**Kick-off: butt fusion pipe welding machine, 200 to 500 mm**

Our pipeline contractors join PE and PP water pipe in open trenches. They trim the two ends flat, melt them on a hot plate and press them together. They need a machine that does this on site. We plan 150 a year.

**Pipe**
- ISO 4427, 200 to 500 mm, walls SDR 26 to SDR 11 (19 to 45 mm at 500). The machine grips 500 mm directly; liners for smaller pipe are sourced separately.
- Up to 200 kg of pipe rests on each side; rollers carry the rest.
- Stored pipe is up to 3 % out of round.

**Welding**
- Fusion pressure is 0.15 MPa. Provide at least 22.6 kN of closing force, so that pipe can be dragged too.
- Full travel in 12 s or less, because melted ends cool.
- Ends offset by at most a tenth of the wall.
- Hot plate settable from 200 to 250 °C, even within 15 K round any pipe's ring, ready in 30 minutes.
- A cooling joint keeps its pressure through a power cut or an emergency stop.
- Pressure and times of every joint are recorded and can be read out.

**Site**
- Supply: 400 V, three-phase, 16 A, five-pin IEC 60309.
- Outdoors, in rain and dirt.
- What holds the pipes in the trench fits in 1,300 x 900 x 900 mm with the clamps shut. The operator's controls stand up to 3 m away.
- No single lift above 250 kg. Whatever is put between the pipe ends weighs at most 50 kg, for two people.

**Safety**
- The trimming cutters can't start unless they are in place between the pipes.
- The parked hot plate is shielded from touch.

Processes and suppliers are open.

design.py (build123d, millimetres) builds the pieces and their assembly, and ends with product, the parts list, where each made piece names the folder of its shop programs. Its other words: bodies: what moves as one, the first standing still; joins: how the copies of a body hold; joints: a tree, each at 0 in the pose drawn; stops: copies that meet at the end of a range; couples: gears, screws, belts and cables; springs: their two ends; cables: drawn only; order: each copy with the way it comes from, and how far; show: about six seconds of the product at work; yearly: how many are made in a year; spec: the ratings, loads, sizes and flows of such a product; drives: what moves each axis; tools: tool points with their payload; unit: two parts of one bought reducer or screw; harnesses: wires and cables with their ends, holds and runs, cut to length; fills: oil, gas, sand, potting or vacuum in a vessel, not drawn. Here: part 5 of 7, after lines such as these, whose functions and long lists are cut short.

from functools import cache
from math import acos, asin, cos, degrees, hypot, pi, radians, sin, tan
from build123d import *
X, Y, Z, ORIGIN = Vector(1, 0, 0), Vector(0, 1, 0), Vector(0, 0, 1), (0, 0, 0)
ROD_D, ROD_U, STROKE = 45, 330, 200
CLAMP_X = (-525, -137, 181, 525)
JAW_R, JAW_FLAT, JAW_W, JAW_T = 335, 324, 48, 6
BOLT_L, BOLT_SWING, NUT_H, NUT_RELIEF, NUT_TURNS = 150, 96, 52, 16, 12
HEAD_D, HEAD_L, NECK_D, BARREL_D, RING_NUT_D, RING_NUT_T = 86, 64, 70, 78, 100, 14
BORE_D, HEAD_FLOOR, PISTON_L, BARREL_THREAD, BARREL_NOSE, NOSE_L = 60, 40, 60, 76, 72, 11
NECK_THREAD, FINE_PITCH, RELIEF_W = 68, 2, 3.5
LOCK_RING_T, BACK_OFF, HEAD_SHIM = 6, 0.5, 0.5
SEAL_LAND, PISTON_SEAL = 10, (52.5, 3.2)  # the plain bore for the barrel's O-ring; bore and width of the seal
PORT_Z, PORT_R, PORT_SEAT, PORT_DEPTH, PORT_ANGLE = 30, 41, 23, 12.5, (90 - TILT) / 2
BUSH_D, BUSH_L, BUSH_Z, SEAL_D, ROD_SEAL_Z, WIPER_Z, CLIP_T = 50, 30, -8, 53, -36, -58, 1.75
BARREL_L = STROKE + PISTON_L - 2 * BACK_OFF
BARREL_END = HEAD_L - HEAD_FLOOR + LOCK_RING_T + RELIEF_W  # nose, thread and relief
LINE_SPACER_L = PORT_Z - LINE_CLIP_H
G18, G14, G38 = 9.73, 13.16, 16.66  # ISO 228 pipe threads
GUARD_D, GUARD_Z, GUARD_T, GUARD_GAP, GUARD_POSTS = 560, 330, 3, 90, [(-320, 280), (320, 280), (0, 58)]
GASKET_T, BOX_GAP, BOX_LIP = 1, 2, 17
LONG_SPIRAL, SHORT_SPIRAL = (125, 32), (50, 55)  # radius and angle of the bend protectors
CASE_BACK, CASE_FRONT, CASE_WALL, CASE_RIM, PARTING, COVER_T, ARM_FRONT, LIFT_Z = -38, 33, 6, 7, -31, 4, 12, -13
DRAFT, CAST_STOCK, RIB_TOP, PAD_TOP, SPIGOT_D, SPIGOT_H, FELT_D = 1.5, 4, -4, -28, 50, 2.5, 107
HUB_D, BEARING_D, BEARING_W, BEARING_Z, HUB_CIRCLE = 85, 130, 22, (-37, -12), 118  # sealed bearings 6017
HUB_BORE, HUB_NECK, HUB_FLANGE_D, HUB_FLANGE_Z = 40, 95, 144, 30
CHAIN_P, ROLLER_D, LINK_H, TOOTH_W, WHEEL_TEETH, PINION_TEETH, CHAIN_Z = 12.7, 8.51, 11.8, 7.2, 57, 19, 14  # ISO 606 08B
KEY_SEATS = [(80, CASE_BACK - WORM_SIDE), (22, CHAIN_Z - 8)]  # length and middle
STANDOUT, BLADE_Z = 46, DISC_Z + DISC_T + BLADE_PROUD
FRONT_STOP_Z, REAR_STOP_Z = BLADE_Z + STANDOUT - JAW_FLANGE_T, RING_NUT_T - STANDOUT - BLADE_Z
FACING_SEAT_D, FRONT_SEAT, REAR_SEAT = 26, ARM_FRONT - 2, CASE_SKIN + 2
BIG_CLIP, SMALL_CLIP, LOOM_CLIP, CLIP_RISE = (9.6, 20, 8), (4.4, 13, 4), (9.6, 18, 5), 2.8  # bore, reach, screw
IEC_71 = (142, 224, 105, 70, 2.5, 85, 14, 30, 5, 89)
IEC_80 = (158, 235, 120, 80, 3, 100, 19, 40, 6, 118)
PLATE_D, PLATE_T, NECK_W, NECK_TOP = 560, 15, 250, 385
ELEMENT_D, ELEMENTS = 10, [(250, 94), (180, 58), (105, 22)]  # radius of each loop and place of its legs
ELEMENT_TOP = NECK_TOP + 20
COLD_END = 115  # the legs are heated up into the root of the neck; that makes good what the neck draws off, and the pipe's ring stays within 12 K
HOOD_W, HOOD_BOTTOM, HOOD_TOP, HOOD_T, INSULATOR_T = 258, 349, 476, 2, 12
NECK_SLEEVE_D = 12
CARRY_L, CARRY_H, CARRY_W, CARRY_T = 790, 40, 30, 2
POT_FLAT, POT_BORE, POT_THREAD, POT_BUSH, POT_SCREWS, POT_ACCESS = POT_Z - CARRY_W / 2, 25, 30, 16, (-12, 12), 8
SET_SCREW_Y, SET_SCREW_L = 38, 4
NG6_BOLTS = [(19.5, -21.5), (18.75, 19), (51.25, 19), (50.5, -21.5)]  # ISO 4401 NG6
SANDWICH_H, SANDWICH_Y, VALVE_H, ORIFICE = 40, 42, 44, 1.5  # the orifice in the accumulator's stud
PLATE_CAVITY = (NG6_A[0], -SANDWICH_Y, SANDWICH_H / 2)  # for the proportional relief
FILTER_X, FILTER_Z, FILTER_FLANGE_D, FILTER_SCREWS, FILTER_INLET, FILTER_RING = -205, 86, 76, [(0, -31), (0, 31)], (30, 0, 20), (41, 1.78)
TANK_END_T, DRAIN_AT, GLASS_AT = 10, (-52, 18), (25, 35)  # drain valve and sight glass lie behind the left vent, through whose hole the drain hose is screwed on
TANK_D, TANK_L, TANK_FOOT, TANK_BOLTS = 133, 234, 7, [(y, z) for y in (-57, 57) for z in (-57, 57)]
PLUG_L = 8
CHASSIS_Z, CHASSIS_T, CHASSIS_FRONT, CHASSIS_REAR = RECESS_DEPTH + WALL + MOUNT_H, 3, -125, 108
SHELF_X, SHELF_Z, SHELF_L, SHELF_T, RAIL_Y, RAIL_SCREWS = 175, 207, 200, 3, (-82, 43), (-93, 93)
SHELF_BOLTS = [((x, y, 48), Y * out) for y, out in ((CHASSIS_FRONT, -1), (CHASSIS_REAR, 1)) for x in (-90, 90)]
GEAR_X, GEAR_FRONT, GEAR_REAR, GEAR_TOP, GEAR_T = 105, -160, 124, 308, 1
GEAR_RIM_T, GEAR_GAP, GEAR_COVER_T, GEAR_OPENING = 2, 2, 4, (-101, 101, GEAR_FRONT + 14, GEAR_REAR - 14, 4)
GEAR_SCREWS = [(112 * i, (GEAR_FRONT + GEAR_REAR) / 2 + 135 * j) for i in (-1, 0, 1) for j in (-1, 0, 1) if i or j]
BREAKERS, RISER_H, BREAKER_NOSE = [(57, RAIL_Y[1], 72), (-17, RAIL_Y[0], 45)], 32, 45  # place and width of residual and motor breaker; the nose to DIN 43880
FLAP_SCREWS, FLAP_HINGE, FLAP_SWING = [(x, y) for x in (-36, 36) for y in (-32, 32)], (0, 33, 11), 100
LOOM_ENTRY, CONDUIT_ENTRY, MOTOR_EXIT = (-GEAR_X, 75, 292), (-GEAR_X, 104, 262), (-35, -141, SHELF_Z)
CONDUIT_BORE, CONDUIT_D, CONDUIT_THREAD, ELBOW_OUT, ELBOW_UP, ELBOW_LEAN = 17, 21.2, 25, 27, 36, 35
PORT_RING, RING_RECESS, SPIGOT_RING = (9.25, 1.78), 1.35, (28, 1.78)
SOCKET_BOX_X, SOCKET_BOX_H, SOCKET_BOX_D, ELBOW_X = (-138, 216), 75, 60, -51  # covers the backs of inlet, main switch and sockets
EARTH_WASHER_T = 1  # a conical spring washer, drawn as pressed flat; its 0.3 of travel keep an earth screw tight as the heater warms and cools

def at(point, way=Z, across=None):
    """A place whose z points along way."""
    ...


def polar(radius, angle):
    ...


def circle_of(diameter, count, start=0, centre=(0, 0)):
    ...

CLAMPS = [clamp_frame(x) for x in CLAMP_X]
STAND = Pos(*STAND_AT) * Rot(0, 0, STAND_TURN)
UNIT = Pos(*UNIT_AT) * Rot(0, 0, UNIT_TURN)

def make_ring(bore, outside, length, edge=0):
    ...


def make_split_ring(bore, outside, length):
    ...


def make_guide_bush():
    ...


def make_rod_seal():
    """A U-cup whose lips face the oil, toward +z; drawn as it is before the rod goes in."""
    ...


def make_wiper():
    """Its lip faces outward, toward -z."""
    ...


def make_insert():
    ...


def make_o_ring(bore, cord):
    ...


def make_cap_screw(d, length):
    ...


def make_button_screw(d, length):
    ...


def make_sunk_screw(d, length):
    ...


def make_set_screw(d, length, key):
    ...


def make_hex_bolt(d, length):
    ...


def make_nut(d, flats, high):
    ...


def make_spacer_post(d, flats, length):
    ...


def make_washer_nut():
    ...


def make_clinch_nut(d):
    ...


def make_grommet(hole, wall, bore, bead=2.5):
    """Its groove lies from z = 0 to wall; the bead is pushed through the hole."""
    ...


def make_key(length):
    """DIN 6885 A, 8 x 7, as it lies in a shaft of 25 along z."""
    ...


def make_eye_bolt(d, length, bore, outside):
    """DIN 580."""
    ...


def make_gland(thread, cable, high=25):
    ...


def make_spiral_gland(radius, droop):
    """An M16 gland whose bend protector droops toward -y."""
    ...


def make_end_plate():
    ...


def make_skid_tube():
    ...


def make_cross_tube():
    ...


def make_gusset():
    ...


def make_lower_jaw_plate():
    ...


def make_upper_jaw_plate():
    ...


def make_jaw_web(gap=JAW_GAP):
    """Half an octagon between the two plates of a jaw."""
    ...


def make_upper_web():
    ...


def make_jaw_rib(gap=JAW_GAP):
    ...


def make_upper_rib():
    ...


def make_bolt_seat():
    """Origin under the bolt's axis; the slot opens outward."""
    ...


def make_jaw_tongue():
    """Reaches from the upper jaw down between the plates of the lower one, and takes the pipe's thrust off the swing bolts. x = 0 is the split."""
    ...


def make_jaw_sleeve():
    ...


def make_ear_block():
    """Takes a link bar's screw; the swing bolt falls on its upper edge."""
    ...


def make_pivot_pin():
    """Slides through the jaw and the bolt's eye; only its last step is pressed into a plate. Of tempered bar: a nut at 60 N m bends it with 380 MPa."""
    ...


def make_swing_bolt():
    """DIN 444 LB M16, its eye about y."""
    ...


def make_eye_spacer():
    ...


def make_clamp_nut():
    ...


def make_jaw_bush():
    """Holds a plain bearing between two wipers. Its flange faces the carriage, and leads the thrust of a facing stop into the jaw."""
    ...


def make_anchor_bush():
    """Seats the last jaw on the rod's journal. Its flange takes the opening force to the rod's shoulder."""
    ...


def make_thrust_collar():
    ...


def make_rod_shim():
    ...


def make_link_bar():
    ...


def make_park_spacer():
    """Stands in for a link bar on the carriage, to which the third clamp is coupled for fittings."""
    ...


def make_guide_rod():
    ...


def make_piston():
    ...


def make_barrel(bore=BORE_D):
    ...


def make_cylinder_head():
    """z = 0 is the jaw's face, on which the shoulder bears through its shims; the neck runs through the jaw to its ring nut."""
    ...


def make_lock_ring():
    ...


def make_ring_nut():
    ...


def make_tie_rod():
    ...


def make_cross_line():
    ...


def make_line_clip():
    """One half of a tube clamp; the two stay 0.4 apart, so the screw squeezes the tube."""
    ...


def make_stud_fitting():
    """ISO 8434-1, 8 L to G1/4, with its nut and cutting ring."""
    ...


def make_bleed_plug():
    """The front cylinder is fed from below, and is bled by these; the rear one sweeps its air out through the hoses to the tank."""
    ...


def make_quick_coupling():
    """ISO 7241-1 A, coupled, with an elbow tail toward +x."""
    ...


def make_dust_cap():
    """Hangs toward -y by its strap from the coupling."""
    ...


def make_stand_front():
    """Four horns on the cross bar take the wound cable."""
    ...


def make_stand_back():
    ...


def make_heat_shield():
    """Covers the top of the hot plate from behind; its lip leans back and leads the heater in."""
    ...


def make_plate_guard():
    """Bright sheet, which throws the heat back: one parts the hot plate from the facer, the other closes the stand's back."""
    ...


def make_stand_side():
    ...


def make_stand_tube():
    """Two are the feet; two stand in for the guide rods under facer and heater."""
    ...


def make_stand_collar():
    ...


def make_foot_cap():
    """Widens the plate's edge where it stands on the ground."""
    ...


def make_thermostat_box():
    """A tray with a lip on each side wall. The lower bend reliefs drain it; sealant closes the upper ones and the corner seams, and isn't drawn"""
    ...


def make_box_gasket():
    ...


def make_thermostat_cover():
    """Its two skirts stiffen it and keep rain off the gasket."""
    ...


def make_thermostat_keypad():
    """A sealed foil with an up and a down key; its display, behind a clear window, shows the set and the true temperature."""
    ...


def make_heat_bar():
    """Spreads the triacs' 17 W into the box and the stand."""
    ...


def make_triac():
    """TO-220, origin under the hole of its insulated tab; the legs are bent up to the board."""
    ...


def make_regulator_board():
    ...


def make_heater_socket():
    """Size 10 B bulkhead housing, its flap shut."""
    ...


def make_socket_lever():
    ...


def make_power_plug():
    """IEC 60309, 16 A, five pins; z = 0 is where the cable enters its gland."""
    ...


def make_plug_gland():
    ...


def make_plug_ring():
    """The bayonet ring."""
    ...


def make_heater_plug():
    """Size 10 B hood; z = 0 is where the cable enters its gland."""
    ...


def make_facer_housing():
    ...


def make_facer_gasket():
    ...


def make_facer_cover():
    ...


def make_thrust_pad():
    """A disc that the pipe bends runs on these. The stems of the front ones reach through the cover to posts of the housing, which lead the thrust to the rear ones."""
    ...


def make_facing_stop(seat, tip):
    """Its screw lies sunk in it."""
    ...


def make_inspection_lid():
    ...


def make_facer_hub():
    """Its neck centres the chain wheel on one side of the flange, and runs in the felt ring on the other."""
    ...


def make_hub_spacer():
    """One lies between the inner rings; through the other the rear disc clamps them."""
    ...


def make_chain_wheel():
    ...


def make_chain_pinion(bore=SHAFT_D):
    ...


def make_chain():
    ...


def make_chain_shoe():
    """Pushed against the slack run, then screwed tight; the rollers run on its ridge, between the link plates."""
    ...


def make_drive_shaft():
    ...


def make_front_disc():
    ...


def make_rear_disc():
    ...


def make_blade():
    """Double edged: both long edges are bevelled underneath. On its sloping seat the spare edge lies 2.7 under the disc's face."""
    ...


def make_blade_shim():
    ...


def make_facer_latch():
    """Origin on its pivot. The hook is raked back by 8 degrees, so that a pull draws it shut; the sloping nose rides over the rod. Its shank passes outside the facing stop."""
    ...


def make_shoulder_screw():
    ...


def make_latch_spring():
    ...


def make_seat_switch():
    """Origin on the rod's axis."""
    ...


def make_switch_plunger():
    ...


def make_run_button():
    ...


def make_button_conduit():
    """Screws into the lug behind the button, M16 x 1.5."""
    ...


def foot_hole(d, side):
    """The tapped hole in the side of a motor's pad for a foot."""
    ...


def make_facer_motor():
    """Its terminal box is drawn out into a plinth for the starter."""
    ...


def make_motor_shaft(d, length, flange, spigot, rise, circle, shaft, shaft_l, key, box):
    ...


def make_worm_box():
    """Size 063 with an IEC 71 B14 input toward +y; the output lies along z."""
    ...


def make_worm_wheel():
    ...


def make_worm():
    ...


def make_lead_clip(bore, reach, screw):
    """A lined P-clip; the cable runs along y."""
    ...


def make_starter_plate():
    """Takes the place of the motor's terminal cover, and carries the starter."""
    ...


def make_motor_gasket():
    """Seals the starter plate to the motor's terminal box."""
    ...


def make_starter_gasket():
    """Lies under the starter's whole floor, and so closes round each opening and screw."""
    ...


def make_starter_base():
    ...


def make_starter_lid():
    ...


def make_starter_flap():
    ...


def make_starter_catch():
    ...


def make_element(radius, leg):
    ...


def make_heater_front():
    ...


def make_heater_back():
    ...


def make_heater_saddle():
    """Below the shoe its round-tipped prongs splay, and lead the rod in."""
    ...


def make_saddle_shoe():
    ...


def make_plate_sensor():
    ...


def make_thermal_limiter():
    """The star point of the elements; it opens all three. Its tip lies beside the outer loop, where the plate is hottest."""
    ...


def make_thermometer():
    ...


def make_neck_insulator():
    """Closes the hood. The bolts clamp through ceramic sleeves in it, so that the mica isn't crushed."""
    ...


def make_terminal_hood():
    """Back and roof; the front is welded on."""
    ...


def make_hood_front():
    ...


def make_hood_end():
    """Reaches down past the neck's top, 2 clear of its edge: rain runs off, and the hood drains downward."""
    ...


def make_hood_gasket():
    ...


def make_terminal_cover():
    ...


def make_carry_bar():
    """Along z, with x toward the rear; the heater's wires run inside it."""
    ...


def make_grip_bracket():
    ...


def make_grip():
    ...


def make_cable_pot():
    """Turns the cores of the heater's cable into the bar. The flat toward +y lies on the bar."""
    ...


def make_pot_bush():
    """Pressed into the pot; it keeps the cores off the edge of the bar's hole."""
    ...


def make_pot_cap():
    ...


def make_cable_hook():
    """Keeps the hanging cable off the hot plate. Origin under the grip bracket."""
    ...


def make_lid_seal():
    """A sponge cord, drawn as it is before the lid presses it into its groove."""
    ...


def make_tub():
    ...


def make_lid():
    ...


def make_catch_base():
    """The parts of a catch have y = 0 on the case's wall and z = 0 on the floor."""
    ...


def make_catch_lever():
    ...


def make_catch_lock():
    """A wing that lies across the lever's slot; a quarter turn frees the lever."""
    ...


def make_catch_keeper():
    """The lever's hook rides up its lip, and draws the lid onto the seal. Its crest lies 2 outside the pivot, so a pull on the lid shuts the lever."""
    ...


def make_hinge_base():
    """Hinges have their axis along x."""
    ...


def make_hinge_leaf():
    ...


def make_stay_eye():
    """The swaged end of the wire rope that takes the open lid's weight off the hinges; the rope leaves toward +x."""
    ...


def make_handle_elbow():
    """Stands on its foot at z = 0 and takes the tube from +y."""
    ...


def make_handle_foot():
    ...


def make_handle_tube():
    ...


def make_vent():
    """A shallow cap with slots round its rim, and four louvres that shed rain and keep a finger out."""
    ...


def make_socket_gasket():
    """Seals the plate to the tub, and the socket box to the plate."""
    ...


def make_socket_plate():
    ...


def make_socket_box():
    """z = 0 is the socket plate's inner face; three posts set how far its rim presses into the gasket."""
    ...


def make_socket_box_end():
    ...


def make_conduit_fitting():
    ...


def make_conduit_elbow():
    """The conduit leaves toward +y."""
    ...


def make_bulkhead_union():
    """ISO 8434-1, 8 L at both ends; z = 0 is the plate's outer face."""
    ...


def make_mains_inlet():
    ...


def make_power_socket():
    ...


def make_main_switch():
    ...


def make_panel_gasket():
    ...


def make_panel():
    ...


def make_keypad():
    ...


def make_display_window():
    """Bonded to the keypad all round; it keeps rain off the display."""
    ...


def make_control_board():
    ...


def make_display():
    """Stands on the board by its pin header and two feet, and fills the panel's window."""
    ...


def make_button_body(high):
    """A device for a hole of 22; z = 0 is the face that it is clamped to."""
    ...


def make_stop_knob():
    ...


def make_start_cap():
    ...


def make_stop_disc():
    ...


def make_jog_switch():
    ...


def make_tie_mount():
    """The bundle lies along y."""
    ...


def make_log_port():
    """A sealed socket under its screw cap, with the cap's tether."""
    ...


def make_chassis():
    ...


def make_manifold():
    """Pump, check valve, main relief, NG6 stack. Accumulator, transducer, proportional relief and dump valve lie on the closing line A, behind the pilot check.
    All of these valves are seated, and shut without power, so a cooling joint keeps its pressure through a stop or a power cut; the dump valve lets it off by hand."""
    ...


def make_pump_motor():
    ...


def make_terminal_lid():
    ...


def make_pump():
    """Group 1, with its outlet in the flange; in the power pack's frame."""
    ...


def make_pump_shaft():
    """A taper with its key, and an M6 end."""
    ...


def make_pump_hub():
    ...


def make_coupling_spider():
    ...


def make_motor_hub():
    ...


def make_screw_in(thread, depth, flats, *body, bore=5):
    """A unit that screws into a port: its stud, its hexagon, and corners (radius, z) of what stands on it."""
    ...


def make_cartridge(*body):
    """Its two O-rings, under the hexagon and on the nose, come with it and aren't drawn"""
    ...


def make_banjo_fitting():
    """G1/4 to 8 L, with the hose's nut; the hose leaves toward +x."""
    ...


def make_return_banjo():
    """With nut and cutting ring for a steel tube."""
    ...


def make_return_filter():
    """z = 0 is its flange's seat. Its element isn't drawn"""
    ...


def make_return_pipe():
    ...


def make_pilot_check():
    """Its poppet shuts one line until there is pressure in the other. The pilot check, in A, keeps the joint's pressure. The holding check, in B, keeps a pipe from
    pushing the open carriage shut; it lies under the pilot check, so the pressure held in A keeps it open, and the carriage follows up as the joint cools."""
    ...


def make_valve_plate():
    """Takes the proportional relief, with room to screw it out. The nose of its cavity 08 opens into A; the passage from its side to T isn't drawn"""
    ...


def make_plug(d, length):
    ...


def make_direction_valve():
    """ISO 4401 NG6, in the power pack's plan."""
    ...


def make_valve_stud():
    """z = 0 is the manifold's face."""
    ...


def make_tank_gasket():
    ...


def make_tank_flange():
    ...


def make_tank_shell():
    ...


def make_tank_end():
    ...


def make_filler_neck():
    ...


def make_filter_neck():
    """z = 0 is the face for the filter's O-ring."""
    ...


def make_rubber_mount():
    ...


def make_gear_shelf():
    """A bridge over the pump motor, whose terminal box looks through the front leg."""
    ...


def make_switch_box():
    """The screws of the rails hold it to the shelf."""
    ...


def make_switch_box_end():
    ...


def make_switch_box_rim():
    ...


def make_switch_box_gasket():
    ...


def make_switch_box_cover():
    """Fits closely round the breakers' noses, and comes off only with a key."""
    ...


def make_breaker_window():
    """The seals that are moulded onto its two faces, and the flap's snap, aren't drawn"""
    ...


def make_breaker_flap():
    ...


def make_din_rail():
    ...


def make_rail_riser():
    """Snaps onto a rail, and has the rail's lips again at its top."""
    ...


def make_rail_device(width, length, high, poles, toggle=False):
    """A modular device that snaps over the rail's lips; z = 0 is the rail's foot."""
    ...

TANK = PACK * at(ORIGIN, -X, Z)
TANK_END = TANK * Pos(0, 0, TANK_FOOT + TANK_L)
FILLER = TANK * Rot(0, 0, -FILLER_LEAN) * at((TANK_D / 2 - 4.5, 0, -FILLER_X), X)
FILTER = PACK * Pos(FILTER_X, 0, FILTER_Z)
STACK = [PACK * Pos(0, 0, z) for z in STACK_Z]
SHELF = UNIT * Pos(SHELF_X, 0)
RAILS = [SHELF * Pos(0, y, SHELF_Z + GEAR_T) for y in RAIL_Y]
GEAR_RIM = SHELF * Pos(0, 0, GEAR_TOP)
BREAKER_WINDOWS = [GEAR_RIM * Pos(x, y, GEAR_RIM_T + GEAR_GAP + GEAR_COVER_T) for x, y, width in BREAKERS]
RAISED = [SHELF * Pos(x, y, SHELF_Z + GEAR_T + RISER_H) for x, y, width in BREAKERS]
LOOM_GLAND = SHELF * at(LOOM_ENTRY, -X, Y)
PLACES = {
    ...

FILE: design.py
    "Proportional valve": [STACK[0] * at(PLATE_CAVITY, -Y, X)],
    "Holding check": [STACK[1]],
    "Pilot check": [STACK[2]],
    "Direction valve": [STACK[3]],
    "Valve stud": [STACK[0] * Pos(*p) for p in NG6_BOLTS],
    "Valve nut": [STACK[3] * Pos(*p, VALVE_H) for p in NG6_BOLTS],
    "Tank gasket": [TANK],
    "Tank flange": [TANK * Pos(0, 0, 1)],
    "Tank shell": [TANK * Pos(0, 0, TANK_FOOT)],
    "Tank end": [TANK_END],
    "Filler neck": [FILLER],
    "Filter neck": [FILTER],
    "Breather": [FILLER * Pos(0, 0, 24)],
    "Sight glass": [TANK_END * Pos(*GLASS_AT, TANK_END_T)],
    "Drain valve": [TANK_END * Pos(*DRAIN_AT, TANK_END_T)],
    "Tank screw": [TANK * Pos(*p, TANK_FOOT) for p in TANK_BOLTS],
    "Gear shelf": [SHELF],
    "Shelf nut": [SHELF * at(p, -way) * Pos(0, 0, CHASSIS_T) for p, way in SHELF_BOLTS],
    "Shelf screw": [SHELF * at(p, way) * Pos(0, 0, SHELF_T) for p, way in SHELF_BOLTS],
    "Switch box": [SHELF],
    "Switch box end": [GEAR_RIM * at((0, y, 0), Y * s, X * -s) for y, s in ((GEAR_FRONT, 1), (GEAR_REAR, -1))],
    "Switch box rim": [GEAR_RIM],
    "Rim nut": [GEAR_RIM * at((*p, 0), -Z) for p in GEAR_SCREWS],
    "Switch box gasket": [GEAR_RIM * Pos(0, 0, GEAR_RIM_T)],
    "Rim shim": [GEAR_RIM * Pos(*p, GEAR_RIM_T) for p in GEAR_SCREWS],
    "Switch box cover": [GEAR_RIM * Pos(0, 0, GEAR_RIM_T + GEAR_GAP)],
    "Rim screw": [GEAR_RIM * Pos(*p, GEAR_RIM_T + GEAR_GAP + GEAR_COVER_T) for p in GEAR_SCREWS],
    "Breaker window": BREAKER_WINDOWS,
    "Breaker flap": BREAKER_WINDOWS,
    "Window screw": [w * at((*p, -GEAR_COVER_T), -Z) for w in BREAKER_WINDOWS for p in FLAP_SCREWS],
    "Loom gland": [LOOM_GLAND],
    "Loom gland nut": [LOOM_GLAND * at((0, 0, -GEAR_T), -Z)],
    "Motor grommet": [SHELF * Pos(MOTOR_EXIT)],
    "Loom mount": [SHELF * at((-GEAR_X, y, 270), -X, Z) for y in (-55, 0)],
    "DIN rail": RAILS,
    "Rail screw": [r * Pos(x, 0, 1) for r in RAILS for x in RAIL_SCREWS],
    "Rail riser": [seat * Pos(s * (width / 2 - 9), 0, -RISER_H) for seat, (x, y, width) in zip(RAISED, BREAKERS) for s in (-1, 1)],
    "Residual breaker": RAISED[:1],
    "Motor breaker": RAISED[1:],
    "Power supply": [RAILS[0] * Pos(60, 0)],
    "Contactor": [RAILS[0] * Pos(-63, 0), RAILS[1] * Pos(-50, 0)],
    "Earth terminal": [RAILS[1] * Pos(-84, 0)],
    "Terminal block": [RAILS[1] * Pos(-3, 0)],
}


def copies_of(name, piece):
    return [place * piece for place in PLACES[name]]


if __name__ == "__main__":
    assembly = Compound(children=[
        *copies_of("End plate", make_end_plate()),  # End plate
        *copies_of("Skid tube", make_skid_tube()),  # Skid tube
        *copies_of("Cross tube", make_cross_tube()),  # Cross tube
        *copies_of("Gusset", make_gusset()),  # Gusset
        *copies_of("Lower jaw plate", make_lower_jaw_plate()),  # Lower jaw plate
        *copies_of("Upper jaw plate", make_upper_jaw_plate()),  # Upper jaw plate
        *copies_of("Jaw web", make_jaw_web()),  # Jaw web
        *copies_of("Upper web", make_upper_web()),  # Upper web
        *copies_of("Jaw rib", make_jaw_rib()),  # Jaw rib
        *copies_of("Upper rib", make_upper_rib()),  # Upper rib
        *copies_of("Bolt seat", make_bolt_seat()),  # Bolt seat
        *copies_of("Jaw tongue", make_jaw_tongue()),  # Jaw tongue
        *copies_of("Jaw sleeve", make_jaw_sleeve()),  # Jaw sleeve
        *copies_of("Ear block", make_ear_block()),  # Ear block
        *copies_of("Pivot pin", make_pivot_pin()),  # Pivot pin
        *copies_of("Eye spacer", make_eye_spacer()),  # Eye spacer
        *copies_of("Swing bolt", make_swing_bolt()),  # Swing bolt
        *copies_of("Clamp nut", make_clamp_nut()),  # Clamp nut
        *copies_of("Jaw bush", make_jaw_bush()),  # Jaw bush
        *copies_of("Jaw bearing", make_guide_bush()),  # Jaw bearing
        *copies_of("Jaw wiper", make_wiper()),  # Jaw wiper
        *copies_of("Anchor bush", make_anchor_bush()),  # Anchor bush
        *copies_of("Thrust collar", make_thrust_collar()),  # Thrust collar
        *copies_of("Rod shim", make_rod_shim()),  # Rod shim
        *copies_of("Link bar", make_link_bar()),  # Link bar
        *copies_of("Park spacer", make_park_spacer()),  # Park spacer
        *copies_of("Bar screw", make_cap_screw(12, 30)),  # Bar screw
        *copies_of("Guide rod", make_guide_rod()),  # Guide rod
        *copies_of("Rod screw", make_cap_screw(16, 45)),  # Rod screw
        *copies_of("Piston", make_piston()),  # Piston
        *copies_of("Retaining ring", make_split_ring(42.5, 50.5, CLIP_T)),  # Retaining ring
        *copies_of("Piston O-ring", make_o_ring(45, 2.5)),  # Piston O-ring
        *copies_of("Piston seal", make_ring(PISTON_SEAL[0], BORE_D + 0.9, PISTON_SEAL[1])),  # Piston seal
        *copies_of("Wear band", make_split_ring(57, BORE_D - 0.06, 9.8)),  # Wear band
        *copies_of("Barrel", make_barrel()),  # Barrel
        *copies_of("Barrel O-ring", make_o_ring(68, 2.5)),  # Barrel O-ring
        *copies_of("Cylinder head", make_cylinder_head()),  # Cylinder head
        *copies_of("Lock ring", make_lock_ring()),  # Lock ring
        *copies_of("Head shim", make_ring(NECK_D + 0.1, 90, HEAD_SHIM)),  # Head shim
        *copies_of("Guide bush", make_guide_bush()),  # Guide bush
        *copies_of("Rod seal", make_rod_seal()),  # Rod seal
        *copies_of("Wiper", make_wiper()),  # Wiper
        *copies_of("Ring nut", make_ring_nut()),  # Ring nut
        *copies_of("Tie rod", make_tie_rod()),  # Tie rod
        *copies_of("Tie nut", make_nut(8, 13, 9.5)),  # Tie nut
        *copies_of("Cross line", make_cross_line()),  # Cross line
        *copies_of("Line spacer", make_ring(5.3, 10, LINE_SPACER_L)),  # Line spacer
        *copies_of("Line clip", make_line_clip()),  # Line clip
        *copies_of("Line screw", make_cap_screw(5, 45)),  # Line screw
        *copies_of("Stud fitting", make_stud_fitting()),  # Stud fitting
        *copies_of("Bleed plug", make_bleed_plug()),  # Bleed plug
        *copies_of("Quick coupling", make_quick_coupling()),  # Quick coupling
        *copies_of("Dust cap", make_dust_cap()),  # Dust cap
        *copies_of("Stand front", make_stand_front()),  # Stand front
        *copies_of("Stand back", make_stand_back()),  # Stand back
        *copies_of("Heat shield", make_heat_shield()),  # Heat shield
        *copies_of("Stand side", make_stand_side()),  # Stand side
        *copies_of("Stand tube", make_stand_tube()),  # Stand tube
        *copies_of("Stand collar", make_stand_collar()),  # Stand collar
        *copies_of("Foot cap", make_foot_cap()),  # Foot cap
        *copies_of("Plate guard", make_plate_guard()),  # Plate guard
        *copies_of("Guard post", make_spacer_post(8, 13, GUARD_GAP)),  # Guard post
        *copies_of("Guard screw", make_button_screw(8, 20)),  # Guard screw
        *copies_of("Thermostat box", make_thermostat_box()),  # Thermostat box
        *copies_of("Box gasket", make_box_gasket()),  # Box gasket
        *copies_of("Box shim", make_ring(3.2, 6, BOX_GAP)),  # Box shim
        *copies_of("Thermostat cover", make_thermostat_cover()),  # Thermostat cover
        *copies_of("Box screw", make_button_screw(6, 8)),  # Box screw
        *copies_of("Standoff", make_ring(3, 4.2, 16)),  # Standoff
        *copies_of("Clinch nut", make_clinch_nut(3)),  # Clinch nut
        *copies_of("Earth stud", make_plug(4, 12)),  # Earth stud
        *copies_of("Earth nut", make_washer_nut()),  # Earth nut
        *copies_of("Heat bar", make_heat_bar()),  # Heat bar
        *copies_of("Heat bar screw", make_button_screw(4, 8)),  # Heat bar screw
        *copies_of("Triac", make_triac()),  # Triac
        *copies_of("Triac screw", make_button_screw(3, 8)),  # Triac screw
        *copies_of("Regulator board", make_regulator_board()),  # Regulator board
        *copies_of("Board screw", make_button_screw(3, 8)),  # Board screw
        *copies_of("Heater socket", make_heater_socket()),  # Heater socket
        *copies_of("Socket lever", make_socket_lever()),  # Socket lever
        *copies_of("Box cover screw", make_button_screw(3, 8)),  # Box cover screw
        *copies_of("Thermostat keypad", make_thermostat_keypad()),  # Thermostat keypad
        *copies_of("Long spiral gland", make_spiral_gland(*LONG_SPIRAL)),  # Long spiral gland
        *copies_of("Gland nut", make_nut(16, 20, 5)),  # Gland nut
        *copies_of("Power plug", make_power_plug()),  # Power plug
        *copies_of("Plug ring", make_plug_ring()),  # Plug ring
        *copies_of("Plug gland", make_plug_gland()),  # Plug gland
        *copies_of("Heater plug", make_heater_plug()),  # Heater plug
        *copies_of("Heater plug gland", make_gland(20, 10)),  # Heater plug gland
        *copies_of("Facer housing", make_facer_housing()),  # Facer housing
        *copies_of("Facer gasket", make_facer_gasket()),  # Facer gasket
        *copies_of("Facer cover", make_facer_cover()),  # Facer cover
        *copies_of("Cover screw", make_sunk_screw(5, 16)),  # Cover screw
        *copies_of("Thrust pad", make_thrust_pad()),  # Thrust pad
        *copies_of("Inspection lid", make_inspection_lid()),  # Inspection lid
        *copies_of("Inspection screw", make_sunk_screw(3, 8)),  # Inspection screw
        *copies_of("Bearing outer", make_ring(100, BEARING_D, BEARING_W, 1)),  # Bearing outer
        *copies_of("Bearing inner", make_ring(HUB_D, 99.4, BEARING_W, 1)),  # Bearing inner
        *copies_of("Facer hub", make_facer_hub()),  # Facer hub
        *copies_of("Hub spacer", make_hub_spacer()),  # Hub spacer
        *copies_of("Felt ring", make_ring(HUB_NECK - 1, FELT_D - 0.1, COVER_T)),  # Felt ring
        *copies_of("Chain wheel", make_chain_wheel()),  # Chain wheel
        *copies_of("Wheel screw", make_sunk_screw(8, 16)),  # Wheel screw
        *copies_of("Chain pinion", make_chain_pinion()),  # Chain pinion
        *copies_of("Chain", make_chain()),  # Chain
        *copies_of("Chain shoe", make_chain_shoe()),  # Chain shoe
        *copies_of("Shoe washer", make_ring(6.4, 18, 1.6)),  # Shoe washer
        *copies_of("Shoe screw", make_hex_bolt(6, 30)),  # Shoe screw
        *copies_of("Drive shaft", make_drive_shaft()),  # Drive shaft
        *copies_of("Long key", make_key(KEY_SEATS[0][0])),  # Long key
        *copies_of("Short key", make_key(KEY_SEATS[1][0])),  # Short key
        *copies_of("Shaft washer", make_ring(8.4, 34, 3)),  # Shaft washer
        *copies_of("Lock washer", make_ring(8.7, 13.5, 2.5)),  # Lock washer
        *copies_of("Shaft bolt", make_hex_bolt(8, 20)),  # Shaft bolt
        *copies_of("Worm box", make_worm_box()),  # Worm box
        *copies_of("Worm wheel", make_worm_wheel()),  # Worm wheel
        *copies_of("Worm", make_worm()),  # Worm
        *copies_of("Worm box screw", make_cap_screw(8, 20)),  # Worm box screw
        *copies_of("Facer motor", make_facer_motor()),  # Facer motor
        *copies_of("Facer motor shaft", make_motor_shaft(*IEC_71)),  # Facer motor shaft
        *copies_of("Flange bolt", make_hex_bolt(6, 16)),  # Flange bolt
        *copies_of("Lead clip", make_lead_clip(*BIG_CLIP)),  # Lead clip
        *copies_of("Clip screw", make_button_screw(8, 12)),  # Clip screw
        *copies_of("Motor clip", make_lead_clip(*LOOM_CLIP)),  # Motor clip
        *copies_of("Motor clip screw", make_button_screw(5, 8)),  # Motor clip screw
        *copies_of("Motor gasket", make_motor_gasket()),  # Motor gasket
        *copies_of("Starter plate", make_starter_plate()),  # Starter plate
        *copies_of("Starter gasket", make_starter_gasket()),  # Starter gasket
        *copies_of("Starter shim", make_ring(5.3, 10, GASKET_T)),  # Starter shim
        *copies_of("Corner screw", make_button_screw(5, 12)),  # Corner screw
        *copies_of("Starter base", make_starter_base()),  # Starter base
        *copies_of("Starter lid", make_starter_lid()),  # Starter lid
        *copies_of("Starter flap", make_starter_flap()),  # Starter flap
        *copies_of("Starter catch", make_starter_catch()),  # Starter catch
        *copies_of("Starter screw", make_cap_screw(5, 16)),  # Starter screw
        *copies_of("Short spiral gland", make_spiral_gland(*SHORT_SPIRAL)),  # Short spiral gland
        *copies_of("Switch gland", make_gland(12, 4.4, 22)),  # Switch gland
        *copies_of("Front disc", make_front_disc()),  # Front disc
        *copies_of("Rear disc", make_rear_disc()),  # Rear disc
        *copies_of("Disc screw", make_sunk_screw(10, 30)),  # Disc screw
        *copies_of("Blade shim", make_blade_shim()),  # Blade shim
        *copies_of("Blade", make_blade()),  # Blade
        *copies_of("Blade screw", make_sunk_screw(5, 12)),  # Blade screw
        *copies_of("Front stop", make_facing_stop(FRONT_SEAT, FRONT_STOP_Z)),  # Front stop
        *copies_of("Rear stop", make_facing_stop(REAR_SEAT, REAR_STOP_Z)),  # Rear stop
        *copies_of("Stop screw", make_cap_screw(8, 25)),  # Stop screw
        *copies_of("Facer latch", make_facer_latch()),  # Facer latch
        *copies_of("Latch screw", make_shoulder_screw()),  # Latch screw
        *copies_of("Latch pin", make_plug(6.1, 24)),  # Latch pin
        *copies_of("Latch spring", make_latch_spring()),  # Latch spring
        *copies_of("Seat switch", make_seat_switch()),  # Seat switch
        *copies_of("Switch plunger", make_switch_plunger()),  # Switch plunger
        *copies_of("Switch screw", make_cap_screw(4, 40)),  # Switch screw
        *copies_of("Switch clip", make_lead_clip(*SMALL_CLIP)),  # Switch clip
        *copies_of("Switch clip screw", make_button_screw(4, 8)),  # Switch clip screw
        *copies_of("Run button", make_run_button()),  # Run button
        *copies_of("Button conduit", make_button_conduit()),  # Button conduit
        *copies_of("Lifting eye", make_eye_bolt(10, 17, 25, 45)),  # Lifting eye
        *copies_of("Lug eye", make_eye_bolt(8, 13, 20, 36)),  # Lug eye
        *copies_of("Heater front", make_heater_front()),  # Heater front
        *copies_of("Heater back", make_heater_back()),  # Heater back
        *copies_of("Outer element", make_element(*ELEMENTS[0])),  # Outer element
        *copies_of("Middle element", make_element(*ELEMENTS[1])),  # Middle element
        *copies_of("Inner element", make_element(*ELEMENTS[2])),  # Inner element
        *copies_of("Plate sensor", make_plate_sensor()),  # Plate sensor
        *copies_of("Thermal limiter", make_thermal_limiter()),  # Thermal limiter
        *copies_of("Terminal nut", make_washer_nut()),  # Terminal nut
        *copies_of("Earth washer", make_ring(4.3, 9, EARTH_WASHER_T)),  # Earth washer
        *copies_of("Earth screw", make_hex_bolt(4, 10)),  # Earth screw
        *copies_of("Thermometer", make_thermometer()),  # Thermometer
        *copies_of("Heater saddle", make_heater_saddle()),  # Heater saddle
        *copies_of("Saddle shoe", make_saddle_shoe()),  # Saddle shoe
        *copies_of("Plate screw", make_sunk_screw(6, 25)),  # Plate screw
        *copies_of("Neck insulator", make_neck_insulator()),  # Neck insulator
        *copies_of("Neck sleeve", make_ring(6.4, NECK_SLEEVE_D, INSULATOR_T)),  # Neck sleeve
        *copies_of("Terminal hood", make_terminal_hood()),  # Terminal hood
        *copies_of("Hood front", make_hood_front()),  # Hood front
        *copies_of("Hood nut", make_clinch_nut(4)),  # Hood nut
        *copies_of("Hood end", make_hood_end()),  # Hood end
        *copies_of("Neck bolt", make_hex_bolt(6, 65)),  # Neck bolt
        *copies_of("Neck nut", make_nut(6, 10, 6)),  # Neck nut
        *copies_of("Hood gasket", make_hood_gasket()),  # Hood gasket
        *copies_of("Terminal cover", make_terminal_cover()),  # Terminal cover
        *copies_of("Hood screw", make_button_screw(4, 8)),  # Hood screw
        *copies_of("Carry bar", make_carry_bar()),  # Carry bar
        *copies_of("Hood grommet", make_grommet(20, HOOD_T + 2, 15)),  # Hood grommet
        *copies_of("Grip bracket", make_grip_bracket()),  # Grip bracket
        *copies_of("Grip", make_grip()),  # Grip
        *copies_of("Grip screw", make_button_screw(6, 20)),  # Grip screw
        *copies_of("Cable hook", make_cable_hook()),  # Cable hook
        *copies_of("Cable pot", make_cable_pot()),  # Cable pot
        *copies_of("Pot bush", make_pot_bush()),  # Pot bush
        *copies_of("Pot cap", make_pot_cap()),  # Pot cap
        *copies_of("Pot screw", make_cap_screw(4, 10)),  # Pot screw
        *copies_of("Bar bung", make_grommet(POT_ACCESS, CARRY_T, 0, 1)),  # Bar bung
        *copies_of("Pot gland", make_gland(16, 10)),  # Pot gland
        *copies_of("Tub", make_tub()),  # Tub
        *copies_of("Lid", make_lid()),  # Lid
        *copies_of("Tub insert", make_insert()),  # Tub insert
        *copies_of("Lid insert", make_insert()),  # Lid insert
        *copies_of("Tub screw", make_button_screw(5, 8)),  # Tub screw
        *copies_of("Lid screw", make_button_screw(5, 8)),  # Lid screw
        *copies_of("Lid seal", make_lid_seal()),  # Lid seal
        *copies_of("Catch base", make_catch_base()),  # Catch base
        *copies_of("Catch lever", make_catch_lever()),  # Catch lever
        *copies_of("Catch lock", make_catch_lock()),  # Catch lock
        *copies_of("Catch keeper", make_catch_keeper()),  # Catch keeper
        *copies_of("Hinge base", make_hinge_base()),  # Hinge base
        *copies_of("Hinge leaf", make_hinge_leaf()),  # Hinge leaf
        *copies_of("Stay eye", make_stay_eye()),  # Stay eye
        *copies_of("Handle foot", make_handle_foot()),  # Handle foot
        *copies_of("Handle elbow", make_handle_elbow()),  # Handle elbow
        *copies_of("Handle tube", make_handle_tube()),  # Handle tube
        *copies_of("Handle set screw", make_set_screw(4, SET_SCREW_L, 2)),  # Handle set screw
        *copies_of("Handle washer", make_ring(8.4, 24, 2)),  # Handle washer
        *copies_of("Handle nut", make_nut(8, 13, 9.5)),  # Handle nut
        *copies_of("Handle screw", make_cap_screw(8, 65)),  # Handle screw
        *copies_of("Vent", make_vent()),  # Vent
        *copies_of("Socket gasket", make_socket_gasket()),  # Socket gasket
        *copies_of("Socket shim", make_ring(5.3, 10, GASKET_T)),  # Socket shim
        *copies_of("Socket plate", make_socket_plate()),  # Socket plate
        *copies_of("Sheet nut", make_clinch_nut(4)),  # Sheet nut
        *copies_of("Mains inlet", make_mains_inlet()),  # Mains inlet
        *copies_of("Power socket", make_power_socket()),  # Power socket
        *copies_of("Main switch", make_main_switch()),  # Main switch
        *copies_of("Socket screw", make_button_screw(4, 10)),  # Socket screw
        *copies_of("Socket box", make_socket_box()),  # Socket box
        *copies_of("Socket box end", make_socket_box_end()),  # Socket box end
        *copies_of("Socket post", make_spacer_post(4, 7, SOCKET_BOX_D)),  # Socket post
        *copies_of("Post screw", make_button_screw(4, 8)),  # Post screw
        *copies_of("Conduit elbow", make_conduit_elbow()),  # Conduit elbow
        *copies_of("Conduit fitting", make_conduit_fitting()),  # Conduit fitting
        *copies_of("Conduit nut", make_nut(CONDUIT_THREAD, 30, 5)),  # Conduit nut
        *copies_of("Bulkhead union", make_bulkhead_union()),  # Bulkhead union
        *copies_of("Union nut", make_nut(14, 19, 6)),  # Union nut
        *copies_of("Loom clip", make_lead_clip(*LOOM_CLIP)),  # Loom clip
        *copies_of("Panel gasket", make_panel_gasket()),  # Panel gasket
        *copies_of("Panel shim", make_ring(5.3, 10, GASKET_T)),  # Panel shim
        *copies_of("Panel", make_panel()),  # Panel
        *copies_of("Panel screw", make_button_screw(5, 10)),  # Panel screw
        *copies_of("Keypad", make_keypad()),  # Keypad
        *copies_of("Display window", make_display_window()),  # Display window
        *copies_of("Control board", make_control_board()),  # Control board
        *copies_of("Display", make_display()),  # Display
        *copies_of("Stop disc", make_stop_disc()),  # Stop disc
        *copies_of("Stop body", make_button_body(16)),  # Stop body
        *copies_of("Stop knob", make_stop_knob()),  # Stop knob
        *copies_of("Start body", make_button_body(12)),  # Start body
        *copies_of("Start cap", make_start_cap()),  # Start cap

        *copies_of("Log port", make_log_port()),  # Log port
        *copies_of("Button nut", make_nut(22, 27, 6)),  # Button nut
        *copies_of("Tie mount", make_tie_mount()),  # Tie mount
        *copies_of("Jog switch", make_jog_switch()),  # Jog switch
        *copies_of("Jog nut", make_nut(12, 15, 3)),  # Jog nut
        *copies_of("Rubber mount", make_rubber_mount()),  # Rubber mount
        *copies_of("Mount screw", make_button_screw(8, 12)),  # Mount screw
        *copies_of("Mount nut", make_nut(8, 13, 6.8)),  # Mount nut
        *copies_of("Chassis", make_chassis()),  # Chassis
        *copies_of("Manifold", make_manifold()),  # Manifold
        *copies_of("Manifold screw", make_cap_screw(8, 20)),  # Manifold screw
        *copies_of("Gallery plug", make_set_screw(G18, PLUG_L, 5)),  # Gallery plug
        *copies_of("Pump motor", make_pump_motor()),  # Pump motor
        *copies_of("Pump motor shaft", make_motor_shaft(*IEC_80)),  # Pump motor shaft
        *copies_of("Terminal lid", make_terminal_lid()),  # Terminal lid
        *copies_of("Terminal lid screw", make_button_screw(5, 12)),  # Terminal lid screw
        *copies_of("Motor gland", make_gland(16, 8.5)),  # Motor gland
        *copies_of("Sealing washer", make_ring(6.2, 10, 1)),  # Sealing washer
        *copies_of("Motor screw", make_cap_screw(6, 70)),  # Motor screw
        *copies_of("Motor hub", make_motor_hub()),  # Motor hub
        *copies_of("Hub set screw", make_set_screw(5, 6, 2.5)),  # Hub set screw
        *copies_of("Coupling spider", make_coupling_spider()),  # Coupling spider
        *copies_of("Pump hub", make_pump_hub()),  # Pump hub
        *copies_of("Pump nut", make_nut(6, 10, 7)),  # Pump nut
        *copies_of("Pump", make_pump()),  # Pump
        *copies_of("Pump shaft", make_pump_shaft()),  # Pump shaft
        *copies_of("Pump screw", make_cap_screw(6, 25)),  # Pump screw
        *copies_of("Spigot O-ring", make_o_ring(*SPIGOT_RING)),  # Spigot O-ring
        *copies_of("Port O-ring", make_o_ring(*PORT_RING)),  # Port O-ring
        *copies_of("Check valve", make_ring(4, G18, 13)),  # Check valve
        *copies_of("Strainer", make_screw_in(G38, 11, 22, (20, 9), (20, 70))),  # Strainer
        *copies_of("Return pipe", make_return_pipe()),  # Return pipe
        *copies_of("Return banjo", make_return_banjo()),  # Return banjo
        *copies_of("Return filter", make_return_filter()),  # Return filter
        *copies_of("Filter O-ring", make_o_ring(*FILTER_RING)),  # Filter O-ring
        *copies_of("Filter screw", make_cap_screw(6, 16)),  # Filter screw
        *copies_of("Dump valve", make_cartridge((6, 9), (6, 24), (15, 24), (15, 38, 2))),  # Dump valve
        *copies_of("Relief valve", make_cartridge((10, 9), (10, 30), (5, 30), (5, 40))),  # Relief valve
        *copies_of("Transducer", make_screw_in(G14, 11, 22, (10.5, 9), (10.5, 36), (6, 36), (6, 44))),  # Transducer
        *copies_of("Accumulator", make_screw_in(G14, 11, 27, (13, 9), (13, 24), (46, 30, 28), (46, 108, 34), (10, 108), (10, 118), bore=ORIFICE)),  # Accumulator
        *copies_of("Banjo fitting", make_banjo_fitting()),  # Banjo fitting
        *copies_of("Valve plate", make_valve_plate()),  # Valve plate
        *copies_of("Proportional valve", make_cartridge((8, 9), (8, 12), (18, 12), (18, 50), (9, 50), (9, 56))),  # Proportional valve
        *copies_of("Holding check", make_pilot_check()),  # Holding check
        *copies_of("Pilot check", make_pilot_check()),  # Pilot check
        *copies_of("Direction valve", make_direction_valve()),  # Direction valve
        *copies_of("Valve stud", make_valve_stud()),  # Valve stud
        *copies_of("Valve nut", make_nut(5, 8, 4.7)),  # Valve nut
        *copies_of("Tank gasket", make_tank_gasket()),  # Tank gasket
        *copies_of("Tank flange", make_tank_flange()),  # Tank flange
        *copies_of("Tank shell", make_tank_shell()),  # Tank shell
        *copies_of("Tank end", make_tank_end()),  # Tank end
        *copies_of("Filler neck", make_filler_neck()),  # Filler neck
        *copies_of("Filter neck", make_filter_neck()),  # Filter neck
        *copies_of("Breather", make_screw_in(G38, 11, 22, (17, 9), (17, 24))),  # Breather
        *copies_of("Sight glass", make_screw_in(G14, 8, 19, (7, 9), (7, 10))),  # Sight glass
        *copies_of("Drain valve", make_screw_in(G14, 9, 19, (9, 9), (9, 17))),  # Drain valve
        *copies_of("Tank screw", make_cap_screw(6, 20)),  # Tank screw
        *copies_of("Gear shelf", make_gear_shelf()),  # Gear shelf
        *copies_of("Shelf nut", make_clinch_nut(6)),  # Shelf nut
        *copies_of("Shelf screw", make_button_screw(6, 10)),  # Shelf screw
        *copies_of("Switch box", make_switch_box()),  # Switch box
        *copies_of("Switch box end", make_switch_box_end()),  # Switch box end
        *copies_of("Switch box rim", make_switch_box_rim()),  # Switch box rim
        *copies_of("Rim nut", make_clinch_nut(4)),  # Rim nut
        *copies_of("Switch box gasket", make_switch_box_gasket()),  # Switch box gasket
        *copies_of("Rim shim", make_ring(4.3, 7, GEAR_GAP)),  # Rim shim
        *copies_of("Switch box cover", make_switch_box_cover()),  # Switch box cover
        *copies_of("Rim screw", make_button_screw(4, 12)),  # Rim screw
        *copies_of("Breaker window", make_breaker_window()),  # Breaker window
        *copies_of("Breaker flap", make_breaker_flap()),  # Breaker flap
        *copies_of("Window screw", make_button_screw(4, 10)),  # Window screw
        *copies_of("Loom gland", make_gland(16, 8.5)),  # Loom gland
        *copies_of("Loom gland nut", make_nut(16, 20, 5)),  # Loom gland nut
        *copies_of("Motor grommet", make_grommet(12, GEAR_T, 8)),  # Motor grommet
        *copies_of("Loom mount", make_tie_mount()),  # Loom mount
        *copies_of("DIN rail", make_din_rail()),  # DIN rail
        *copies_of("Rail screw", make_button_screw(4, 8)),  # Rail screw
        *copies_of("Rail riser", make_rail_riser()),  # Rail riser
        *copies_of("Residual breaker", make_rail_device(BREAKERS[0][2], 85, 76, 4, True)),  # Residual breaker
        *copies_of("Motor breaker", make_rail_device(BREAKERS[1][2], 88, 80, 3, True)),  # Motor breaker
        *copies_of("Power supply", make_rail_device(70, 88, 62, 4)),  # Power supply
        *copies_of("Contactor", make_rail_device(45, 70, 78, 4)),  # Contactor
        *copies_of("Earth terminal", make_rail_device(19, 58, 48, 3)),  # Earth terminal
        *copies_of("Terminal block", make_rail_device(40, 58, 48, 4)),  # Terminal block
    ])


# ================================================================ product
S235, S355, C45, DC01, STAINLESS, FREE_CUTTING = "mild steel S235", "structural steel S355", "steel C45", "steel DC01", "stainless steel 304", "free-cutting steel 11SMnPb30"
AL, AL_SHEET, AL_PLATE, POM = "aluminium 6061-T6", "aluminium 5052-H32", "aluminium tooling plate", "acetal (POM)"
ORANGE, RED_ORANGE, CASE_ORANGE, DARK, GREY = "#dc4f14 paint", "#dc3f16 paint", "#e8481e plastic", "#4c4d52 paint", "#666c78 paint"
BLUE_GREY, SILVER, PTFE_BLUE, ZINC, BLACK, RAIL_GREY = "#8496a6 paint", "#a8aaac paint", "#1f3260 paint", "zinc steel", "black plastic", "light grey plastic"
REDUCER, PUMP = "worm gearbox 063, 30:1, IEC 71 B14 input", "gear pump group 1, 1.1 cm3, 210 bar"
FACER_MOTOR_NAME, PUMP_MOTOR_NAME = "motor IEC 71 B14, 400 V 750 W 2800 rpm", "motor IEC 80 B14, 400 V 1100 W 2800 rpm"
STARTER_NAME, MULTI_PIN, CEE_PLUG = "enclosed motor starter 400 V 2.5 A IP55, with overload trip and 24 V control", "multi-pin socket, size 10 B, 400 V 16 A", "plug IEC 60309 400 V 16 A 5-pin"
CATCH, HINGE = "over-centre case catch 45 x 87 with a turn lock", "torque hinge 60 x 56 with a stop at 100 degrees"
STOP, START = "emergency stop switch 22, 2 NC, 24 V 3 A", "push button switch 22, 1 NO, 24 V 3 A"
SEAT_SWITCH, GUIDE_BUSH, WIPER = "plunger limit switch 24 V 3 A IP67", "wrapped plain bush 45 x 50 x 30", "lipped wiper ring 45 x 53 x 4.5 PU"
BREAKER_WINDOW = "hinged window for 4 modules, IP65, with a snap"
SEALED_BEARING, TIE_MOUNT = "sealed ball bearing 6017-2RS C3, 85 x 130 x 22", "self-adhesive cable tie mount 28 x 28"
PISTON_AREA = 2 * pi / 4 * (BORE_D**2 - ROD_D**2)
WORKING_BAR, MOTOR_RPM = 150, 2800
CHAIN_RATIO = WHEEL_TEETH / PINION_TEETH
# The carriage's travel at which faced pipe ends lie on each other, on the heater, and on the blades
FUSING_AT = CLAMP_X[2] - CLAMP_X[1] - JAW_W - 2 * STANDOUT
HEATING_AT, FACING_AT, UPSET = FUSING_AT - 2 * PLATE_T, FUSING_AT - 2 * BLADE_Z, 12  # the last: what the thickest pipes lose to their beads


def made(material, finish, **more):
    return {"material": material, "finish": finish, **more}


def standard(name, finish=ZINC):
    return {"bought": name, "finish": finish}


def bought(name, finish, grams, **more):
    return {"bought": name, "finish": finish, "grams": grams, **more}


def thread(d, pitch, start, way, length, male=False):
    return {"male": male, "d": d, "pitch": pitch, "from": list(start), "to": list(Vector(start) + way * length)}


def stud(d, pitch, length, top=0):
    return thread(d, pitch, (0, 0, top), -Z, length, True)


def port(mouth, way):
    return thread(G14, 1.337, mouth, way, 12.5)


def seal(name, grams):
    return bought(name, "blue rubber", grams, material="rubber PU")


def lock_nut(d, pitch, high, grams):
    return bought(f"thin lock nut M{d} x {pitch}", ZINC, grams, threads=[thread(d, pitch, ORIGIN, Z, high)])


def spacer_post(d, pitch, length, grams):
    return bought(f"hexagon spacer M{d} x {length}, tapped at both ends", ZINC, grams, threads=[thread(d, pitch, ORIGIN, Z, 2.5 * d), thread(d, pitch, (0, 0, length), -Z, 2.5 * d)])


def motor_threads(frame):
    return ([thread(6, 1, (*p, 0), -Z, 14) for p in circle_of(frame[5], 4, 45)] + [thread(5, 0.8, (frame[9], y, z), -X, 12) for y in (-28, 28) for z in (-123, -67)]
            + [thread(5, 0.8, foot_hole(frame[0], s), Y * -s, 8) for s in (-1, 1)])


def element(k, watts, grams):
    studs = [thread(4, 0.7, (s * ELEMENTS[k][1], ELEMENT_TOP, 0), Y, 10, True) for s in (-1, 1)]
    return bought(f"tubular heating element {ELEMENT_D}, 230 V {watts} W, cold ends of {COLD_END}", "stainless steel", grams, threads=studs)


def n(piece, *numbers):
    """Names of a piece's copies: those numbered, or all."""
    return [f"{piece}-{k}" for k in numbers or range(1, len(PLACES[piece]) + 1)]


def share(piece, k, count):
    """The k-th run of count copies, from 0."""
    return n(piece)[k * count : (k + 1) * count]


def every(*pieces):
    return [copy for piece in pieces for copy in n(piece)]


def between(first, last):
    names = list(PLACES)
    return every(*names[names.index(first) : names.index(last) + 1])


def place_of(copy):
    piece, _, k = copy.rpartition("-")
    return PLACES[piece][int(k) - 1]


def point(frame, *p):
    return [round(v, 3) for v in (frame * Pos(*(p or ORIGIN))).position]


def toward(frame, way=Z):
    return [round(v, 6) for v in (frame * Pos(way)).position - frame.position]


def put(copies, way=None, travel=60):
    copies = [copies] if isinstance(copies, str) else copies
    return {"put": copies, "from": list(way), "travel": travel} if way else {"put": copies}


def axial(copies, travel=40):
    """Steps for copies that go in along their own axes, one step for each direction."""
    ways = {}
    for copy in copies:
        ways.setdefault(tuple(round(v, 5) + 0 for v in toward(place_of(copy))), []).append(copy)
    return [put(same, way, travel) for way, same in ways.items()]


def laid_in(copies, how="opened"):
    return {"put": copies, "in_place": how}


def group(name, *steps):
    return {"group": name, "steps": list(steps)}


def joined(how, firsts, seconds):
    return [[a, b, how] for a in firsts for b in seconds]


def paired(how, firsts, seconds):
    return [[a, b, how] for a, b in zip(firsts, seconds)]


def oil(bar, inlet, outlet, bore=5):
    return {"of": "mineral oil", "bar": bar, "in": inlet, "out": outlet, "bore": bore}


def joint(name, kind, on, frame, way=Z, **more):
    """A joint that moves the body of the same name."""
    return {"name": name, "type": kind, "on": on, "moves": name, "at": point(frame), "axis": toward(frame, way), **more}


U, V = toward(CLAMPS[0], X), toward(CLAMPS[0], Y)
FRONT, BACK = toward(STAND, -Y), toward(STAND, Y)
UNIT_FRONT, UNIT_BACK, UNIT_LEFT, UNIT_RIGHT = (toward(UNIT, way) for way in (-Y, Y, -X, X))

pieces = {
    # skid
    "End plate": made(S355, ORANGE),
    "Skid tube": made(S235, ORANGE),
    "Cross tube": made(S235, ORANGE),
    "Gusset": made(S235, ORANGE),
    # clamps
    "Lower jaw plate": made(S355, DARK),
    "Upper jaw plate": made(S355, DARK),
    "Jaw web": made(S235, DARK),
    "Upper web": made(S235, DARK),
    "Jaw rib": made(S355, DARK),
    "Upper rib": made(S355, DARK),
    "Bolt seat": made(S355, DARK),
    "Jaw tongue": made(S355, DARK),
    "Jaw sleeve": made(S355, DARK),
    "Ear block": made(S355, DARK),
    "Pivot pin": made("alloy steel 42CrMo4", ZINC),
    "Eye spacer": made(FREE_CUTTING, "blackened steel"),
    "Swing bolt": bought("eye bolt DIN 444 LB M16x150 8.8", ZINC, 300, threads=[stud(16, 2, 100, BOLT_L)]),
    "Clamp nut": made(C45, ZINC, threads=[thread(16, 2, (0, 0, NUT_RELIEF), Z, NUT_H - NUT_RELIEF)]),
    "Jaw bush": made(FREE_CUTTING, "blackened steel"),
    "Jaw bearing": bought(GUIDE_BUSH, "bronze", 85),
    "Jaw wiper": seal(WIPER, 3),
    "Anchor bush": made(C45, "blackened steel"),
    "Thrust collar": made(S355, "blackened steel"),
    "Rod shim": made(STAINLESS, "stainless steel"),
    "Link bar": made(S355, ZINC),
    "Park spacer": made(S235, ZINC),
    "Bar screw": standard("ISO4762 M12x30"),
    # cylinders
    "Guide rod": made(C45, "chrome"),
    "Rod screw": standard("ISO4762 M16x45"),
    "Piston": made(C45, "steel"),
    "Retaining ring": bought("circlip without lugs for a shaft of 45", "blackened steel", 8, material="spring steel", flexible=True),
    "Piston O-ring": standard("ORING 45x2.5", "black rubber"),
    "Piston seal": seal("piston seal 60 x 52.5 x 3.2 PU", 3),
    "Wear band": bought("split wear band 60 x 57 x 9.8", "brown plastic", 6, material="PTFE", flexible=True),
    "Barrel": made(S355, "#a9abb0 paint", threads=[thread(BARREL_THREAD, FINE_PITCH, (0, 0, s * (BARREL_L / 2 - NOSE_L)), Z * -s, BARREL_END - NOSE_L - RELIEF_W, True) for s in (-1, 1)]),
    "Barrel O-ring": standard("ORING 68x2.5", "black rubber"),
    "Cylinder head": made(C45, ZINC, threads=[thread(BARREL_THREAD, FINE_PITCH, (0, 0, HEAD_L), -Z, 14), stud(NECK_THREAD, FINE_PITCH, RING_NUT_T, -JAW_W), *[port((*polar(PORT_R, a), PORT_Z), Vector(*polar(-1, a))) for a in (-PORT_ANGLE, PORT_ANGLE)]]),
